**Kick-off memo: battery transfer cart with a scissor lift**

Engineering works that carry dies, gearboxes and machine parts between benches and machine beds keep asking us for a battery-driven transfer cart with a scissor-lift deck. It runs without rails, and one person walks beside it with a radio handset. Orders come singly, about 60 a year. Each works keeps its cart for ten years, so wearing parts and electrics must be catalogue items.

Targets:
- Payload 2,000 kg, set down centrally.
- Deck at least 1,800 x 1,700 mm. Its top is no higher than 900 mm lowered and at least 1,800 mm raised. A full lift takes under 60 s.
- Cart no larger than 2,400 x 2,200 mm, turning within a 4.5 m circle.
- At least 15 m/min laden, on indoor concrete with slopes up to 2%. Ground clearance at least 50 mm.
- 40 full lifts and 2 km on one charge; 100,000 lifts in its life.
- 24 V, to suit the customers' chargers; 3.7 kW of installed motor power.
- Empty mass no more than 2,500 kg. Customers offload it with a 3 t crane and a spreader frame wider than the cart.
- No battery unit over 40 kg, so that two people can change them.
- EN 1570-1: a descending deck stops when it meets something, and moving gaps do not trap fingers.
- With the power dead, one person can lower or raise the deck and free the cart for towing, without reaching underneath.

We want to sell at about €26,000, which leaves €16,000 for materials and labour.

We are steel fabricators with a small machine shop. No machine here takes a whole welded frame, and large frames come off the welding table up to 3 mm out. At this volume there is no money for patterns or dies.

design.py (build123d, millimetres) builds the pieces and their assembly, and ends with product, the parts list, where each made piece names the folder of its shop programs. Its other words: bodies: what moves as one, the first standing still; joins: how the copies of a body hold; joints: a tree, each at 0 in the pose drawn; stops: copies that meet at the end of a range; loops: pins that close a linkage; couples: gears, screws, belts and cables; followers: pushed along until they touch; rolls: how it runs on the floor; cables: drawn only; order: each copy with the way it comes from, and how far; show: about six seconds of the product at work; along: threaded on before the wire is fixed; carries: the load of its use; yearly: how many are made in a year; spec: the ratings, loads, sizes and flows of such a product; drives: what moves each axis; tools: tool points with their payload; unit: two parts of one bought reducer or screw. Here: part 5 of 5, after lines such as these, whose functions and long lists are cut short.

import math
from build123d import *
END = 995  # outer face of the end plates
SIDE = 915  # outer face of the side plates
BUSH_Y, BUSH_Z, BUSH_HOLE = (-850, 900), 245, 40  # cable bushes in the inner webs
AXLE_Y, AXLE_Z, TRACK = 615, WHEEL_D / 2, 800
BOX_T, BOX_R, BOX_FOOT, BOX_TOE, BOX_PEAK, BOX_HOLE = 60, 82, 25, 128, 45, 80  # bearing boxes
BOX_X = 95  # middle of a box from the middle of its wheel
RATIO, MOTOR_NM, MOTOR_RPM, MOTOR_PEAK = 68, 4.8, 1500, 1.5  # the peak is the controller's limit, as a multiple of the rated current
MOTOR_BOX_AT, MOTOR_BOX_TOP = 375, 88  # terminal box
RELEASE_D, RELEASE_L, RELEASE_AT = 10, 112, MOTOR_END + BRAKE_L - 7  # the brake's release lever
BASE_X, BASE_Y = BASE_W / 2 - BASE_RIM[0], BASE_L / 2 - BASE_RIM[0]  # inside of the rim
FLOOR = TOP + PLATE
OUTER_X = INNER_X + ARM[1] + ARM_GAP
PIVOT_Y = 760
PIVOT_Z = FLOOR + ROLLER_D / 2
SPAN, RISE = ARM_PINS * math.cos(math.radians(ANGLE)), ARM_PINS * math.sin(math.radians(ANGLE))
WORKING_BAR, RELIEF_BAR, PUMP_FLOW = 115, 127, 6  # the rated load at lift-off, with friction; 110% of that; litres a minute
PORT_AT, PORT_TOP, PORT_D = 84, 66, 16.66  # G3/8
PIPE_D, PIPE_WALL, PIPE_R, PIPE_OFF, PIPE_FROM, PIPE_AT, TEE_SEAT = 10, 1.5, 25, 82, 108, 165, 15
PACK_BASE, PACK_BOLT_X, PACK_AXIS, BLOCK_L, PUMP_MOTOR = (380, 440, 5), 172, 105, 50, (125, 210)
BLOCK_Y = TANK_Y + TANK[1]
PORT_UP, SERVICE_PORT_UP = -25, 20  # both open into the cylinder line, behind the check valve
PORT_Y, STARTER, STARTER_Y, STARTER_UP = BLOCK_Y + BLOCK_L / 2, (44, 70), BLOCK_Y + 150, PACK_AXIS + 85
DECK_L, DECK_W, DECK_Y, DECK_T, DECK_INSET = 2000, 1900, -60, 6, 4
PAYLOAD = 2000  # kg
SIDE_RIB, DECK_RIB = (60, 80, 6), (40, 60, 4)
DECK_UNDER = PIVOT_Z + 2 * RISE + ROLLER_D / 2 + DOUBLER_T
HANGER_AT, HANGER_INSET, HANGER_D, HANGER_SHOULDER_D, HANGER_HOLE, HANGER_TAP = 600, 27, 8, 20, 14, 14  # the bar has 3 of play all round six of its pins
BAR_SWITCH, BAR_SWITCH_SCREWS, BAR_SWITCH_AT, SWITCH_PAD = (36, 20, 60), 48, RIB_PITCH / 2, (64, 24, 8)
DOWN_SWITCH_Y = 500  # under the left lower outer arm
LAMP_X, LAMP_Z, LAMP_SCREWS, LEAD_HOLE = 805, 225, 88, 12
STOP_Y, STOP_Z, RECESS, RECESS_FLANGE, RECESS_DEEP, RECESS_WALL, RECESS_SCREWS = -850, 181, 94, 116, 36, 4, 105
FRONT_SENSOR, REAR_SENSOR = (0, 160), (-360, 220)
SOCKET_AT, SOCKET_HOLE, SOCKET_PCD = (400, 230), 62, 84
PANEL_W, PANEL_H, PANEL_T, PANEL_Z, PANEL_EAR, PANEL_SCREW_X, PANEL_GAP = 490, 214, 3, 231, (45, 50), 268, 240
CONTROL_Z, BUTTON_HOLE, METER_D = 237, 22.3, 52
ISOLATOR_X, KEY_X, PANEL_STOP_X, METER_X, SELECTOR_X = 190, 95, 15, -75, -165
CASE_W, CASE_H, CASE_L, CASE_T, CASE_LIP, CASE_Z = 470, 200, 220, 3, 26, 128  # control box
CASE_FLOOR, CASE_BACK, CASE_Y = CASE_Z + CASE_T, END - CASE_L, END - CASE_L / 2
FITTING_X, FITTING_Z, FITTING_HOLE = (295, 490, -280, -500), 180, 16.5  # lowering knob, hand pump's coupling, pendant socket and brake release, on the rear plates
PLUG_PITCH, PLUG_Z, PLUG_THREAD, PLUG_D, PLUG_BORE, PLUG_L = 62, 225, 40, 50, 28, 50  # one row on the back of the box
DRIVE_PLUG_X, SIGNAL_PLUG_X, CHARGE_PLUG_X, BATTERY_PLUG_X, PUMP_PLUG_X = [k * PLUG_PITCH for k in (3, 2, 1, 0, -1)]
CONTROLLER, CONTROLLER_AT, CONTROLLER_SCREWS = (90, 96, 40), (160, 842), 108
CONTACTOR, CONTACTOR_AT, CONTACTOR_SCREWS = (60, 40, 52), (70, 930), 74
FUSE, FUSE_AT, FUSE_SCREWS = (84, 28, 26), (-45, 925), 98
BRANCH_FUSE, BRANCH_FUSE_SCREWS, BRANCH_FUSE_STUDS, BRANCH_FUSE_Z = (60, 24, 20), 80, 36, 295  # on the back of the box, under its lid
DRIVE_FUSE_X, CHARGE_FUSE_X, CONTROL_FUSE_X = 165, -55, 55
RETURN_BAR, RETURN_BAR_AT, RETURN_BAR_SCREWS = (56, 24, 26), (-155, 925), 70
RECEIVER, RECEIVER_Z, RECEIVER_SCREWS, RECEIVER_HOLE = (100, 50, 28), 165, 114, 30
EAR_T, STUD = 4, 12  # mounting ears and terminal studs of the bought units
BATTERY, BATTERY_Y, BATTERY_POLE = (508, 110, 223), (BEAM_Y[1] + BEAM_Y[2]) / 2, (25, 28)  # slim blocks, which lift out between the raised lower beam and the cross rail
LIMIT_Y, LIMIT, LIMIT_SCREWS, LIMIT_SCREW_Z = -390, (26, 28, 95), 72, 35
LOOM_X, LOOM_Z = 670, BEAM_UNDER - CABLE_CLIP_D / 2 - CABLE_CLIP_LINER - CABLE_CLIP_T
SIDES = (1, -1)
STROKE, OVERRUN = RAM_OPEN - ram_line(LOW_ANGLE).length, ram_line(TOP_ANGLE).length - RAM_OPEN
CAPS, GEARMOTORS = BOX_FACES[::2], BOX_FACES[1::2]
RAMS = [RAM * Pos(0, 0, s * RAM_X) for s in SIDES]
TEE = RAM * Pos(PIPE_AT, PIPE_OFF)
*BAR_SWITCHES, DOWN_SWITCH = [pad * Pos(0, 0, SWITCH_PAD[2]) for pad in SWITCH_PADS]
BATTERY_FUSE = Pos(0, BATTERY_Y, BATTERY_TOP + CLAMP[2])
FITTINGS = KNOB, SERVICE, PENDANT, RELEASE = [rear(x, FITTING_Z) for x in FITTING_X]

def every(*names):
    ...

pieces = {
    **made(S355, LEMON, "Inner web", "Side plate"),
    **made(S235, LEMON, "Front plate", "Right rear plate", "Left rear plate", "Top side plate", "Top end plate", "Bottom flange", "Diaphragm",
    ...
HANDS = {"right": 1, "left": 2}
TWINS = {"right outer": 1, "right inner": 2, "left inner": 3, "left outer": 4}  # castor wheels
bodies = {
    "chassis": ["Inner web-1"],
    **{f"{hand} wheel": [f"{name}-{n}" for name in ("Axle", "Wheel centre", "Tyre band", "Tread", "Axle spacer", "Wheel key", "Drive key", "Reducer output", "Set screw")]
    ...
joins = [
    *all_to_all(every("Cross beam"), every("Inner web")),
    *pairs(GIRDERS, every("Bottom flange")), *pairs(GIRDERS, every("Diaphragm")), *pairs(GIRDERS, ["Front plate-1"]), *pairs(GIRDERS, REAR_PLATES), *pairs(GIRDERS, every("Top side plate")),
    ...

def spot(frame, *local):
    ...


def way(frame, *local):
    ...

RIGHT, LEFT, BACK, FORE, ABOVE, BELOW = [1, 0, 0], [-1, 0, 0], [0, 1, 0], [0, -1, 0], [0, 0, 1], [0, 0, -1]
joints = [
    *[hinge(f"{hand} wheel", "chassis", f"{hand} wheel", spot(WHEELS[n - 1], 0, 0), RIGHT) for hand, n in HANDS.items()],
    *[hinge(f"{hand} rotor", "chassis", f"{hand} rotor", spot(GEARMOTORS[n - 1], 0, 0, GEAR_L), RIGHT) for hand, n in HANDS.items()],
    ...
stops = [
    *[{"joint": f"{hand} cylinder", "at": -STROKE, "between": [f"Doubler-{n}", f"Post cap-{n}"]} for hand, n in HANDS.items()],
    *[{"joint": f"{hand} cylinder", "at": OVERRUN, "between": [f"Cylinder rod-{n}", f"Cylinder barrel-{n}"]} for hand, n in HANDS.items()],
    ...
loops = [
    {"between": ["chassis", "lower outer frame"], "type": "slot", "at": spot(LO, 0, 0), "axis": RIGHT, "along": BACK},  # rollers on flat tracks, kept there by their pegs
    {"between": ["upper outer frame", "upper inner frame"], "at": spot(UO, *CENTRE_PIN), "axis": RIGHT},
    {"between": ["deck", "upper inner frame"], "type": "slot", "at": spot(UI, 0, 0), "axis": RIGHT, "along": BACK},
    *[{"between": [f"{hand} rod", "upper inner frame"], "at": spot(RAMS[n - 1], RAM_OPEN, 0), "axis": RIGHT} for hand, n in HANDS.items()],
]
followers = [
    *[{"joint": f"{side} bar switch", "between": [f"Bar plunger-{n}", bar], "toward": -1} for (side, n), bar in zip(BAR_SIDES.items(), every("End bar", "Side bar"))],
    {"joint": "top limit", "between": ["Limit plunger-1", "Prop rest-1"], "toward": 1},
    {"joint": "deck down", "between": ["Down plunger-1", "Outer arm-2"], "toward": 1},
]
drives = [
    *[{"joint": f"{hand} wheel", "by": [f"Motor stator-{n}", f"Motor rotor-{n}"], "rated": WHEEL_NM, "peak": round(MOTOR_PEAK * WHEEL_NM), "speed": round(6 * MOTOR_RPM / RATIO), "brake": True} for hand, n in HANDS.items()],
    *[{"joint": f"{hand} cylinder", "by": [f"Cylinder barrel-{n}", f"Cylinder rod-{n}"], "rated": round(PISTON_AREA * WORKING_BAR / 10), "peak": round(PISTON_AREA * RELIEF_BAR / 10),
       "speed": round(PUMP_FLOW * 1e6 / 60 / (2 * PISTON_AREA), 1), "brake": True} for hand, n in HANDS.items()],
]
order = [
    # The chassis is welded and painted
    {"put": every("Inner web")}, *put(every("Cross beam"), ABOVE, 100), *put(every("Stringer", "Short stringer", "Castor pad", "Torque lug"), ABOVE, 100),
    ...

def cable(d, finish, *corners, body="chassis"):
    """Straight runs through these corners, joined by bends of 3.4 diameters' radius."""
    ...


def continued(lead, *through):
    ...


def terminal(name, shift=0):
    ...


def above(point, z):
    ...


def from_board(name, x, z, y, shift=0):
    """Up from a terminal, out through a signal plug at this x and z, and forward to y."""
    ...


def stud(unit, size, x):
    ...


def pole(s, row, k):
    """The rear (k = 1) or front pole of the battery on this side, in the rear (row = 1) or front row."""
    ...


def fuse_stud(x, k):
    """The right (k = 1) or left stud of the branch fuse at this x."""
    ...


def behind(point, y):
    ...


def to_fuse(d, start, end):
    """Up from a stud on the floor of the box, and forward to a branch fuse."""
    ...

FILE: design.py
def side_leads(hand, s):
    """Drive, stop button and both lamps of one side."""
    x, motor, motor_x = s * SIGNAL_PLUG_X, s * DRIVE_PLUG_X, s * (TRACK - BOX_X - BOX_T / 2 - MOTOR_BOX_AT)
    drive, front_bush, rear_bush, fused = terminal(f"{hand} drive"), *BUSH_Y, fuse_stud(s * DRIVE_FUSE_X, s)
    return [
        to_fuse(7, CONTACTOR_OUT, fuse_stud(s * DRIVE_FUSE_X, -s)), cable(7, RED, fused, behind(fused, 852), (fused[0], 852, CONTROLLER_TOP)),
        *[cable(d, colour, (motor + k * s, 830, CONTROLLER_TOP), (motor + k * s, 830, z), (motor + k * s, 690 - k, z), (motor_x + k * s, 690 - k, z), (motor_x + k * s, AXLE_Y + 30, z))
          for d, colour, k, z in ((7, RED, -4, 220), (7, DARK, 4, 220), (5, LIGHT, 0, 228))],
        cable(5, LIGHT, drive, above(drive, 200), (s * (CONTROLLER_AT[0] - 30), 860, 200), (s * (CONTROLLER_AT[0] - 30), 860, CONTROLLER_TOP)),
        cable(5, LIGHT, *from_board(f"{hand} stop", x - 6 * s, 232, 375), (LOOM_X * s, 375, LOOM_Z - 5), (LOOM_X * s, front_bush - 4, LOOM_Z - 5), (760 * s, front_bush - 4, LOOM_Z - 5), (780 * s, STOP_Y, STOP_Z), (s * (SIDE - RECESS_DEEP - 47), STOP_Y, STOP_Z)),
        cable(5, LIGHT, *from_board(f"{hand} lamps", x, 234, 385, -2), ((LOOM_X + 4) * s, 385, LOOM_Z + 2), ((LOOM_X + 4) * s, front_bush + 4, LOOM_Z + 2), (s * LAMP_X, front_bush + 4, LOOM_Z + 2), (s * LAMP_X, -940, LAMP_Z), (s * LAMP_X, -END, LAMP_Z)),
        cable(5, LIGHT, *from_board(f"{hand} lamps", x + 6 * s, 232, 700, 2), (170 * s, 700, BUSH_Z), (520 * s, 700, BUSH_Z), (520 * s, rear_bush, BUSH_Z), (740 * s, rear_bush, BUSH_Z), (s * LAMP_X, rear_bush, LAMP_Z), (s * LAMP_X, END, LAMP_Z)),
    ]


def bar_link(start, end):
    """Inside the rim and under the ribs, from one bar switch round the corner to the next."""
    inward, low = -22, SIDE_RIB[1] - SWITCH_PAD[2] + 6
    ends = [BAR_SWITCHES[n] * Pos(k * BAR_SWITCH[0] / 2, -6, BAR_SWITCH[2] - 6) for n, k in ((start, 1), (end, -1))]
    runs = [[BAR_SWITCHES[n] * Pos(k * x, y, z) for x, y, z in ((40, inward, BAR_SWITCH[2] - 6), (80, inward, low))] for n, k in ((start, 1), (end, -1))]
    corner = BAR_SWITCHES[start] * Pos((DECK_W if start < 2 else DECK_L) / 2 - BAR_SWITCH_AT - HANGER_INSET + inward, inward, low)
    return cable(4, DARK, *[place.position for place in (ends[0], *runs[0], corner, *runs[1][::-1], ends[1])], body="deck")


RED, DARK, LIGHT = "red rubber", "black rubber", "grey rubber"
CONTROLLER_TOP, MOUTH = CASE_FLOOR + CONTROLLER[2], 3
PACK_IN, PACK_OUT = [spot(BATTERY_FUSE, k * BRANCH_FUSE_STUDS / 2, 0, BRANCH_FUSE[2] + STUD / 2) for k in (-1, 1)]
FUSE_IN, FUSE_OUT, CONTACTOR_IN, CONTACTOR_OUT = stud(FUSE_AT, FUSE, -30), stud(FUSE_AT, FUSE, 30), stud(CONTACTOR_AT, CONTACTOR, -15), stud(CONTACTOR_AT, CONTACTOR, 15)
RETURNS = [stud(RETURN_BAR_AT, RETURN_BAR, x) for x in (18, 0, -18)]
CHARGE_OUT, CONTROL_OUT = fuse_stud(CHARGE_FUSE_X, 1), fuse_stud(CONTROL_FUSE_X, -1)
ISOLATOR_BACK, PANEL_FACE = END + PANEL_T - 80 - STUD, END + PANEL_T
PACK_Z, STARTER_Z, PUMP_BACK = FLOOR + PACK_AXIS, FLOOR + STARTER_UP, BLOCK_Y + BLOCK_L + PUMP_MOTOR[1]
KNOB_TOP, SERVICE_TOP, PENDANT_TOP, RELEASE_TOP = [spot(fitting, 0, 0, -16) for fitting in FITTINGS]
RIGHT_LEVER, LEFT_LEVER = [Vector(spot(motor, 0, RELEASE_L - RELEASE_D / 2, RELEASE_AT)) for motor in GEARMOTORS]
MINUS = pole(-1, 1, 1)

# Rails
#   24 V power, 150 A: two strings of two batteries in series, side by side, a 250 A fuse on their clamp against a short in the lead, the battery plug, the 150 A main fuse in the control box, isolator, main contactor;
#     25 mm2 (d 10), returned by the bus bar.
#   24 V charge, 30 A: from the battery side of the isolator through the charge fuse to the socket; 4 mm2 (d 5). The charger is a unit of its own, and feeds nothing else once the isolator is off.
#   24 V control, 5 A: from the load side of the isolator through the 10 A control fuse to the board's own fuse, then through the key switch; 1.5 mm2.
#   24 V coils, 3 A: the control rail after the three stop buttons, the charging socket's contact and the receiver's stop relay in series.
#     Any of them drops the main contactor, pump and lowering valve, and the brakes close.
#   5 V, 0.1 A: the board's regulator, for the microcontroller.
# Loads and inputs
#   Wheel motors, 39 A rated and 60 A peak: a 50 A slow fuse and a controller each, 10 mm2 (d 7) throughout. Brakes, 0.8 A, and thermal switches: a four-core lead (d 5) to the controller.
#     Throttle and direction come from the board, which lets the cart travel or lift, never both.
#   Pump motor, 120 A: its own contactor, 25 mm2. That coil and the lowering solenoid: a four-core lead, and two switches in series for each.
#     The receiver's raise or lower relay closes the high side only while its button is held; the board switches the low side, reads both back, and stays off after a fault.
#   Top limit switch: in series with the pump coil. Four bar switches: in series with the lowering solenoid, by the coiled lead; a Zener clamp shuts the valve fast, and the board latches the trip.
#   Down switch: closed while the deck is on its posts. Open, or with its lead broken, the board allows only a creep of 3 m/min.
#   Main contactor coil and four lamps: low-side switches on the board. Obstacle sensors, selector (radio or cable) and the receiver's serial line: board inputs. No encoders, no fans.
#   The board reads the coil rail, and stops lifting and travel below 21 V. Lamps and buzzers run while the deck comes down.
#   Without power all is worked from the rear face: the knob lowers the deck, a hand pump on the coupling raises it, and the T-handle frees both brakes while it is pulled, or locked for towing.
# The side runs lie in clips. The rest are tied to the beams, with 300 of slack to draw the control box out; ties, slack and lugs are left undrawn, and leads run unbroken through their plugs
cables = [
    *[cable(10, RED, pole(s, -1, 1) + (0, 9, 0), pole(s, 1, -1) - (0, 9, 0)) for s in SIDES],
    *[cable(10, RED, pole(s, s, s) - (9 * s, 0, 0), behind(PACK_IN, pole(s, s, s).Y), Vector(PACK_IN) + (0, 4 * s, 0)) for s in SIDES],
    cable(10, DARK, pole(1, -1, -1) - (9, 0, 0), pole(1, -1, -1) - (85, 0, 0), (400, BATTERY_Y + 60, MINUS.Z), (-400, BATTERY_Y + 60, MINUS.Z), MINUS + (9, 0, 0)),
    cable(10, RED, Vector(PACK_OUT) - (0, 4, 0), behind(PACK_OUT, BATTERY_Y - 65), (590, BATTERY_Y - 65, PACK_OUT[2]), (590, BATTERY_Y - 65, PLUG_Z), (590, 40, PLUG_Z),
          (BATTERY_PLUG_X + 6, 40, PLUG_Z), (BATTERY_PLUG_X + 6, 850, PLUG_Z), above(FUSE_IN, PLUG_Z), FUSE_IN),
    cable(10, DARK, MINUS - (9, 0, 0), (-590, MINUS.Y, MINUS.Z), (-590, MINUS.Y, PLUG_Z), (-590, 40, PLUG_Z), (BATTERY_PLUG_X - 6, 40, PLUG_Z), (BATTERY_PLUG_X - 6, 840, PLUG_Z),
          above(RETURNS[0], 240), RETURNS[0]),
    cable(10, RED, FUSE_OUT, above(FUSE_OUT, 212), (100, 860, CONTROL_Z), (ISOLATOR_X - 15, 868, CONTROL_Z), (ISOLATOR_X - 15, ISOLATOR_BACK, CONTROL_Z)),
    cable(10, RED, (ISOLATOR_X + 15, ISOLATOR_BACK, CONTROL_Z), (ISOLATOR_X + 15, 868, CONTROL_Z), (ISOLATOR_X + 15, 868, 310), above(CONTACTOR_IN, 310), CONTACTOR_IN),
    to_fuse(5, FUSE_OUT, fuse_stud(CHARGE_FUSE_X, -1)), to_fuse(5, CONTACTOR_IN, fuse_stud(CONTROL_FUSE_X, 1)),
    cable(10, RED, Vector(CONTACTOR_OUT) - (0, 4, 6), (85, 875, 189), (PUMP_PLUG_X + 6, 835, PLUG_Z - 3), (PUMP_PLUG_X + 6, 590, PLUG_Z - 3), (11, 590, STARTER_Z), (11, STARTER_Y + STARTER[1] + STUD, STARTER_Z)),

    cable(10, DARK, RETURNS[1], above(RETURNS[1], 215), (PUMP_PLUG_X - 6, 830, PLUG_Z - 3), (PUMP_PLUG_X - 6, 590, PLUG_Z - 3), (-45, 590, PACK_Z), (-45, PUMP_BACK, PACK_Z)),
    *[cable(7, DARK, RETURNS[2], above(RETURNS[2], z), (x, 878, z), (x, 878, CONTROLLER_TOP)) for x, z in ((150, 275), (-197, 205))],
    *[cable(5, colour, *start, (CHARGE_PLUG_X + side, 850, z), (CHARGE_PLUG_X + side, 710 - side, z), (SOCKET_AT[0] + side, 710 - side, z), (SOCKET_AT[0] + side, END - 50, SOCKET_AT[1]))
      for colour, start, side, z in ((RED, (CHARGE_OUT, behind(CHARGE_OUT, 850)), -4, 231), (DARK, (RETURNS[1], above(RETURNS[1], 255)), 4, 231))],
    cable(4, LIGHT, *from_board("charger", CHARGE_PLUG_X, 218, 706), (SOCKET_AT[0], 706, 212), (SOCKET_AT[0], END - 50, 218)),
    cable(3, RED, terminal("supply", -2.5), above(terminal("supply", -2.5), BRANCH_FUSE_Z), behind(CONTROL_OUT, 840), CONTROL_OUT),
    cable(3, DARK, terminal("supply", 2.5), above(terminal("supply", 2.5), 195), above(RETURNS[0], 195), RETURNS[0]),
    cable(4, LIGHT, terminal("contactor"), above(terminal("contactor"), 165), (50, CONTACTOR_AT[1] - CONTACTOR[1] / 2, 165)),
    *[cable(4, LIGHT, terminal(name), above(terminal(name), z), (x, 915, z), (x, PANEL_FACE - deep, z))
      for name, x, z, deep in (("key", KEY_X, 250, 45), ("stop", PANEL_STOP_X, 245, 47), ("meter", METER_X + 17, CONTROL_Z, 50), ("selector", SELECTOR_X, 250, 45))],
    cable(4, LIGHT, terminal("radio"), above(terminal("radio"), RECEIVER_Z + 6), (terminal("radio")[0], CASE_BACK - CASE_T, RECEIVER_Z + 6)),
    *[cable(4, LIGHT, terminal(name), above(terminal(name), 180), (x, 810, RECEIVER_Z), (x, CASE_BACK - CASE_T, RECEIVER_Z)) for name, x in (("radio stop", 9), ("radio hold", -6))],
    cable(5, LIGHT, PENDANT_TOP, behind(PENDANT_TOP, 755), (-RECEIVER[0] / 2, 755, FITTING_Z)),
    *side_leads("right", 1), *side_leads("left", -1),
    cable(5, LIGHT, *from_board("front sensor", SIGNAL_PLUG_X - 7, 225, 365), (LOOM_X - 4, 365, LOOM_Z + 2), (LOOM_X - 4, -920, LOOM_Z + 2), (170, -920, LOOM_Z + 2), (FRONT_SENSOR[0], -920, FRONT_SENSOR[1]),
          (FRONT_SENSOR[0], 28 - END, FRONT_SENSOR[1])),
    cable(5, LIGHT, *from_board("rear sensor", -SIGNAL_PLUG_X - 7, 222, 708), (-170, 708, 205), (REAR_SENSOR[0], 708, 205), (REAR_SENSOR[0], 900, REAR_SENSOR[1]), (REAR_SENSOR[0], END - 28, REAR_SENSOR[1])),
    cable(5, DARK, *from_board("top limit", SIGNAL_PLUG_X, 220, 60), (560, 60, 246), (560, 60, FLOOR + 4), (BASE_X - 15, 60, FLOOR + 4), (BASE_X - 15, LIMIT_Y + LIMIT[1] / 2, FLOOR + 12)),
    cable(5, DARK, *from_board("deck down", -SIGNAL_PLUG_X - 2, 217, 400), (-560, 400, 217), (-560, 400, FLOOR + 4), (-OUTER_X - 6, 400, FLOOR + 4), (-OUTER_X - 6, DOWN_SWITCH_Y - BAR_SWITCH[0] / 2, FLOOR + 30)),
    cable(6, DARK, *from_board("pack", 6 - SIGNAL_PLUG_X, 219, 570), (-75, 570, PACK_Z + 90), (-75, PORT_Y, PACK_Z + 90), (12, PORT_Y, PACK_Z + 90)),
    cable(4, DARK, (30, PORT_Y + 18, PACK_Z + 90), (30, 370, PACK_Z + 90), (0, 400, STARTER_Z), (0, STARTER_Y, STARTER_Z)),
    cable(5, DARK, KNOB_TOP, behind(KNOB_TOP, 840), (KNOB_TOP[0], 760, 240), (KNOB_TOP[0], 660, 240), (90, 590, 240), (90, 590, PACK_Z + 90), (90, PORT_Y, PACK_Z + 90), (48, PORT_Y, PACK_Z + 90)),  # the pull cable of the lowering valve
    # The brake cable's sheath bears on the left lever and its wire goes on to the right one, so that one pull draws both together with equal force
    cable(6, DARK, RELEASE_TOP, behind(RELEASE_TOP, 760), (RELEASE_TOP[0], AXLE_Y, LEFT_LEVER.Z), LEFT_LEVER - (RELEASE_D / 2, 0, 0)),
    cable(2, "stainless steel", LEFT_LEVER + (RELEASE_D / 2, 0, 0), RIGHT_LEVER - (RELEASE_D / 2, 0, 0)),
    cable(10, DARK, (84, PORT_Y, PACK_Z + SERVICE_PORT_UP), (160, PORT_Y, PACK_Z + SERVICE_PORT_UP), (160, 588, PACK_Z + SERVICE_PORT_UP), (160, 588, 180), (160, 700, 180),
          behind(SERVICE_TOP, 700), SERVICE_TOP),  # the hand pump's oil hose, DN5
    continued(cable(8, DARK, *from_board("bar", 2 - SIGNAL_PLUG_X, 227, 600), (-110, 600, FLOOR + 6), (-60, 845, FLOOR + 6), (-60, 845, FLOOR + 45)),
              ["lower outer frame", [-60, PIVOT_Y + 30, PIVOT_Z + RISE], ABOVE], ["deck", [-BAR_SWITCH_AT, 850, DECK_UNDER - 110], ABOVE], ["deck", spot(BAR_SWITCHES[1], 0, -BAR_SWITCH[1] / 2, 40), BACK]),
    bar_link(1, 3), bar_link(3, 0), bar_link(0, 2),
    continued(cable(14, DARK, (84, PORT_Y, PACK_Z + PORT_UP), (215, PORT_Y, PACK_Z + PORT_UP), (215, 120, PACK_Z + 30), (205, -30, PACK_Z + 60)),  # the oil hose, DN8
              ["barrels", spot(TEE, 0, -TEE_SEAT - 12), way(TEE, 0, 1)]),
]

product = {
    "name": "Battery transfer cart with two-stage scissor lift",
    "yearly": 60,
    "pieces": pieces,
    "bodies": bodies,
    "joins": joins,
    "joints": joints,
    "stops": stops,
    "loops": loops,
    "couples": [{"follows": f"{hand} rotor", "drive": f"{hand} wheel", "ratio": RATIO, "between": [f"Motor rotor-{n}", f"Reducer output-{n}"], "unit": True} for hand, n in HANDS.items()],
    "followers": followers,
    "rolls": {"along": FORE, "wheels": [[f"{hand} wheel", f"Tread-{n}"] for hand, n in HANDS.items()] + [[f"{twin} castor", f"Castor wheel-{n}"] for twin, n in TWINS.items()]},
    "drives": drives,
    "tools": [{"on": "Deck plate-1", "at": [0, DECK_Y, DECK_UNDER + DECK_T], "payload_kg": PAYLOAD}],
    "cables": cables,
    "order": order,
    "show": [
        {"move": {"right cylinder": -STROKE, "left cylinder": -STROKE}, "seconds": 2},
        {"move": {"roll": 900}, "seconds": 2},
        {"move": {"right cylinder": 0, "left cylinder": 0}, "seconds": 2},
    ],
    "carries": [{"on": every("Deck plate"), "newtons": round(9.81 * PAYLOAD)}],
    "spec": {"size": [None, None, round(DECK_UNDER + DECK_T)], "grams": 2280000,
             "volts": 24, "watts": 3700,
             "flows": [{"of": "oil", "bar": RELIEF_BAR, "in": spot(TEE, 0, -TEE_SEAT - 8), "out": spot(ram, PORT_AT, 0), "bore": 6} for ram in RAMS]},
}
